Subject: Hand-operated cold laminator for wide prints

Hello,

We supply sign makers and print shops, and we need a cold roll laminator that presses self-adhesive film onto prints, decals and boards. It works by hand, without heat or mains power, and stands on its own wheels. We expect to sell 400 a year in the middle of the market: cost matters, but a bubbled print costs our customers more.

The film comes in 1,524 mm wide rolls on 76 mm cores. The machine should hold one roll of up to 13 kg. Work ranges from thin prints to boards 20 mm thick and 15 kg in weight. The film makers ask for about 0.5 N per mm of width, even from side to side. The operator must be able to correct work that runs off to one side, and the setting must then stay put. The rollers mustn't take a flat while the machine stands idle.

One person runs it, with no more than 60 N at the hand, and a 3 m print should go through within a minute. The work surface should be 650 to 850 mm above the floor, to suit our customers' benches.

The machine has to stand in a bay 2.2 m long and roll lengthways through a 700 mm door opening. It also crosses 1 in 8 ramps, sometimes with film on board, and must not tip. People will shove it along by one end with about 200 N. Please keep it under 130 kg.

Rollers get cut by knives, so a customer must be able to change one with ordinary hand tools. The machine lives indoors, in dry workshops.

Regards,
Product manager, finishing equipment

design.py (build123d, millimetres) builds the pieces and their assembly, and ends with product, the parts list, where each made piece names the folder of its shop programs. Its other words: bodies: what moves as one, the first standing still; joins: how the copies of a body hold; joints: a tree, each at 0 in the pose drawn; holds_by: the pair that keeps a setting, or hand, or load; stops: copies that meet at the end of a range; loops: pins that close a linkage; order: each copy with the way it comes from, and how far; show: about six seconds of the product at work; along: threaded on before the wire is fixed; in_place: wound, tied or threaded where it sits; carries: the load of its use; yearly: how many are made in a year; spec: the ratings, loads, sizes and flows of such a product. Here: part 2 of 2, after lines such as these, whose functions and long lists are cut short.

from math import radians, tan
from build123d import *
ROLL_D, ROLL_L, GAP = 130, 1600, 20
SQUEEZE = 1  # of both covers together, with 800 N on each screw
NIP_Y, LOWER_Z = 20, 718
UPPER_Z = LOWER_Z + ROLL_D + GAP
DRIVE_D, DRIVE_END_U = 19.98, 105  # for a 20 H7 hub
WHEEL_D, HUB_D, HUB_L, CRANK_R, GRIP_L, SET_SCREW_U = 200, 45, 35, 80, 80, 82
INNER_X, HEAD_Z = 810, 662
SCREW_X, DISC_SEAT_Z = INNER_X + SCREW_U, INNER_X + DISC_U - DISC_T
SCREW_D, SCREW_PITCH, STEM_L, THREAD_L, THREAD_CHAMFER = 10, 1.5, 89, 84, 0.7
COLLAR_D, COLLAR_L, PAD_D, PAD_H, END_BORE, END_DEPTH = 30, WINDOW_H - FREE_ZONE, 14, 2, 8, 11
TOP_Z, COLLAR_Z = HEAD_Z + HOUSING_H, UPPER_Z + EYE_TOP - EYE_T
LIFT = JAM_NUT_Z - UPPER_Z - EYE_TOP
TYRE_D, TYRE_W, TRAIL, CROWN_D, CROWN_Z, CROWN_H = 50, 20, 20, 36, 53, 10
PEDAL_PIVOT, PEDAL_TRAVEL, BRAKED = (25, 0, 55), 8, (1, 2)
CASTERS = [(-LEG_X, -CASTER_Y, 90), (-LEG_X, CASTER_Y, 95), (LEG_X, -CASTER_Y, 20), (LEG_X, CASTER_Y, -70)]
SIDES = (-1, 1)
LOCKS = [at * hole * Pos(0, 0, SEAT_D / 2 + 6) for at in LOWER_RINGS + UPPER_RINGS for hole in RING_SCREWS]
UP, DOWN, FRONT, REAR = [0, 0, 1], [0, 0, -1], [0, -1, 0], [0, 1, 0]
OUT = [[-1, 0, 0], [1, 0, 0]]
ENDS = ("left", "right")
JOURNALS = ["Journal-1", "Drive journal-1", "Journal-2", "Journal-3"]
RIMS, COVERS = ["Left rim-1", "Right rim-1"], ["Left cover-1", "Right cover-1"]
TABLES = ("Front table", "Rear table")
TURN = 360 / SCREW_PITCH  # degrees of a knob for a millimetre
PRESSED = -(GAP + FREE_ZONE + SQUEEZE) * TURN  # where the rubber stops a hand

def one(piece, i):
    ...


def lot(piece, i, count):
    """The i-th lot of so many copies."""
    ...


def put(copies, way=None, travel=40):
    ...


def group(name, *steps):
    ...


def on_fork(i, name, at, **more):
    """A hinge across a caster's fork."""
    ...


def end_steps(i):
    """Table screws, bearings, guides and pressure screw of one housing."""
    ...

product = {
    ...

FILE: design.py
    "joins": [
        # The casters' stems, the set screw and the screws in tapped holes also take threadlocker, which is no join here
        # MIG welds; long seams on sheet are stitched; a journal is pressed into its disc, and the disc seated on the core's step, before they are welded
        *[[one(a, i), one(b, i), "weld"] for i in (0, 1) for a, b in (("Post", "Foot"), ("Saddle", "Post"), ("Base", "Side plate"), ("Bridge", "Side plate"))],
        *[[RIMS[i], one(other, i), "weld"] for i in (0, 1) for other in ("Side plate", "Base")],
        *[[one("Weld nut", i), one("Foot", i // 2), "weld"] for i in range(4)],
        *[[one("Rail bracket", i), one("Post", i % 2), "weld"] for i in range(4)],
        *[[one("Rail shoe", i), one("Rail", i // 2), "weld"] for i in range(4)],
        *[[one("Bar plug", i), "Front bar-1", "weld"] for i in (0, 1)],
        *[[one("Tie", k), f"{t}-1", "weld"] for k, t in enumerate(TABLES)],
        *[[one(f"{t} end", i), other, "weld"] for k, t in enumerate(TABLES) for i in (0, 1) for other in (f"{t}-1", one("Tie", k))],
        *[[one("End disc", i), other, "weld"] for i in range(4) for other in (one("Roller core", i // 2), JOURNALS[i])],
        *[[one("Roller cover", i), one("Roller core", i), "overmould"] for i in (0, 1)],
        *[[one(pin, i), one(other, i), "press"] for i in (0, 1) for pin, hub in (("Collar pin", "Collar"), ("Knob pin", "Knob hub")) for other in (hub, "Adjusting screw")],
        *[[nut, RIMS[i] if k < 4 else one("Base", i), "press"] for i in (0, 1) for k, nut in enumerate(lot("Cover nut", i, 6))],
        *[[nut, one(f"{t} end", i), "press"] for k, t in enumerate(TABLES) for i in (0, 1) for nut in lot("Clinch nut", 2 * i + k, 2)],
        *[[one("Foot plug", i), one("Foot", i // 2), "press"] for i in range(4)],
    ],
    "joints": [
        {"name": "crank", "type": "hinge", "on": "frame", "moves": "lower roller", "at": [0, NIP_Y, LOWER_Z], "axis": [-1, 0, 0], "holds_by": "hand"},
        {"name": "grip", "type": "hinge", "on": "lower roller", "moves": "grip", "at": [INNER_X + DRIVE_END_U, NIP_Y + CRANK_R, LOWER_Z], "axis": [1, 0, 0]},
        *[{"name": f"{ENDS[i]} knob", "type": "screw", "pitch": SCREW_PITCH, "on": "frame", "moves": f"{ENDS[i]} screw",
           "at": [s * SCREW_X, NIP_Y, TOP_Z], "axis": UP, "range": [PRESSED, LIFT * TURN]} for i, s in enumerate(SIDES)],
        *[{"name": f"{ENDS[i]} lift", "type": "slide", "on": "frame", "moves": f"{ENDS[i]} block",
           "at": [s * SCREW_X, NIP_Y, UPPER_Z], "axis": UP, "range": [-GAP - SQUEEZE, LIFT]} for i, s in enumerate(SIDES)],
        # An idler: the lower roller turns it by friction through the work, but only with the nip shut, so it has no couple
        {"name": "upper roller", "type": "ball", "on": "left block", "moves": "upper roller", "at": [-SCREW_X, NIP_Y, UPPER_Z], "axis": [1, 0, 0],
         "range": [-1, 1]},  # as far as the two screws can tilt it; its bearings allow 2 degrees
        *[{"name": f"swivel {i + 1}", "type": "hinge", "on": "frame", "moves": f"fork {i + 1}", "at": [x, y, CROWN_Z], "axis": UP} for i, (x, y, _) in enumerate(CASTERS)],
        *[on_fork(i, f"wheel {i + 1}", (TRAIL, 0, TYRE_D / 2)) for i in range(4)],
        *[on_fork(i, f"pedal {k + 1}", PEDAL_PIVOT, range=[0, PEDAL_TRAVEL], holds_by=[one("Caster pedal", k), one("Caster fork", i)]) for k, i in enumerate(BRAKED)],
    ],
    "loops": [{"type": "slot", "between": ["right block", "upper roller"], "at": [SCREW_X, NIP_Y, UPPER_Z], "axis": [0, 1, 0], "along": [1, 0, 0]},
              *[{"type": "slot", "between": [f"{ENDS[i]} block", f"{ENDS[i]} screw"], "at": [s * SCREW_X, NIP_Y, COLLAR_Z - COLLAR_L / 2],
                 "axis": UP, "along": [1, 0, 0]} for i, s in enumerate(SIDES)]],
    "stops": [*[{"joint": f"{ENDS[i]} knob", "at": LIFT * TURN, "between": [one("Take-up unit", i), one("Jam nut", i)]} for i in (0, 1)],
              *[{"joint": f"{e} knob", "at": PRESSED, "between": lot("Roller cover", 0, 2)} for e in ENDS]],
    "order": [
        *[group(f"{ENDS[i]} leg", put(one("Foot", i)), put(lot("Weld nut", i, 2), DOWN), put(one("Post", i), UP),
                put([one("Rail bracket", i), one("Rail bracket", i + 2)], OUT[1 - i]), put(one("Saddle", i), UP),
                put(one("Foot plug", 2 * i), FRONT), put(one("Foot plug", 2 * i + 1), REAR),
                *[put([one(p, k) for p in ("Caster stem", "Caster fork", "Caster wheel")] + [one("Caster pedal", i)] * (k in BRAKED), DOWN) for k in (2 * i, 2 * i + 1)])
          for i in (0, 1)],
        *[group(f"rail {k + 1}", put(one("Rail", k)), *[put(one("Rail shoe", 2 * k + i), OUT[i], 50) for i in (0, 1)]) for k in (0, 1)],
        group("bar", put("Front bar-1"), *[put(one("Bar plug", i), OUT[i]) for i in (0, 1)]),
        *[group(f"{ENDS[i]} end {k + 1}", put(one(f"{TABLES[k]} end", i)), put(lot("Clinch nut", 2 * i + k, 2), OUT[1 - i])) for k in (0, 1) for i in (0, 1)],
        *[group(t.lower(), put(f"{t}-1"), put(one("Tie", k), DOWN, 110), *[put(f"@{ENDS[i]} end {k + 1}", OUT[i]) for i in (0, 1)]) for k, t in enumerate(TABLES)],
        *[group(f"{ENDS[i]} rim", put(RIMS[i]), put(lot("Cover nut", i, 6)[:4], OUT[1 - i], 70)) for i in (0, 1)],
        *[group(f"{ENDS[i]} base", put(one("Base", i)), put(lot("Cover nut", i, 6)[4:], OUT[1 - i], 70)) for i in (0, 1)],
        *[group(f"{ENDS[i]} housing", put(one("Side plate", i)), put(one("Bridge", i), OUT[i]), put(f"@{ENDS[i]} base", OUT[i]), put(f"@{ENDS[i]} rim", OUT[i], 70),
                put(one("Nut bush", i), UP), {"put": [one("Jam nut", i)], "path": [[0, 0, -20], [50 * s, 0, 0]]}) for i, s in enumerate(SIDES)],
        *[group(f"hub {i + 1}", put(one("End disc", i)), put(JOURNALS[i], OUT[i % 2])) for i in range(4)],
        *[group(f"roller {k + 1}", put(one("Roller core", k)), *[put(f"@hub {2 * k + i + 1}", OUT[i]) for i in (0, 1)],
                {"put": [one("Roller cover", k)], "in_place": "poured"}) for k in (0, 1)],
        *[group(f"{ENDS[i]} screw", put(one("Adjusting screw", i)), put([one("Knob", i), one("Knob hub", i)], UP), put(one("Knob pin", i), OUT[i])) for i in (0, 1)],
        group("head", put("@left housing"), put("@roller 1", OUT[1], 60), put("@roller 2", OUT[1], 60), put("@right housing", OUT[1], 120),
              put("@front table", FRONT, 150), put("@rear table", REAR, 110), *end_steps(0), *end_steps(1),
              # The units' own set screws are tightened last, with the rollers centred, so that no length has to match another
              *[put(one("Ring screw", k), at.z_axis.direction, 5) for k, at in enumerate(LOCKS)]),
        put("@left leg"), put("@rail 1", OUT[1]), put("@rail 2", OUT[1]), put("@right leg", OUT[1]),
        put(lot("Rail bolt", 0, 8), FRONT), put(lot("Rail nut", 0, 8), REAR),
        put("@head", UP), put(lot("Mounting bolt", 0, 4), DOWN),
        *[{"put": lot(p, i, 2), "path": [[0, 0, 25], [40 * s, 0, 0]]} for i, s in enumerate(SIDES) for p in ("Mounting washer", "Mounting nut")],
        *[step for i in (0, 1) for step in (put(COVERS[i], OUT[i], 60), put(lot("Cover screw", i, 6), OUT[i]), put(one("Bar arm", i), DOWN),
                                            put(lot("Arm bolt", i, 2), OUT[1 - i]), put(lot("Arm nut", i, 2), OUT[i], 15))],
        put("@bar", FRONT), put("Bar screw-1", OUT[0]), put("Bar screw-2", OUT[1]),
        put("Key-1", UP, 10), put(["Handwheel-1", "Grip-1"], OUT[1]), put("Set screw-1", UP, 15),
    ],
    "carries": [{"on": ["Front table-1"], "newtons": 200}, {"on": ["Front bar-1"], "newtons": 150}],
    "spec": {"size": [1880, 640, 1045], "grams": 115000,
             "work": [{"drive": f"{e} knob", "by": "hand", "out": f"{e} lift", "travel": GAP + LIFT + SQUEEZE, "newtons": 800} for e in ENDS],
             "loads": [{"joint": "crank", "newton_metres": 4}, *[{"joint": f"{e} knob", "newton_metres": 5} for e in ENDS],
                       {"on": "Side plate-1", "newtons": 250, "way": [1, 0, 0]}]},
    "show": [{"move": {f"{e} knob": -(GAP + SQUEEZE) * TURN for e in ENDS}, "seconds": 2.5},
             {"move": {"crank": 720, "upper roller.turn": 720}, "seconds": 3, "steady": True},
             {"move": {"left knob": 0, "right knob": 0}, "seconds": 1.5}],
}
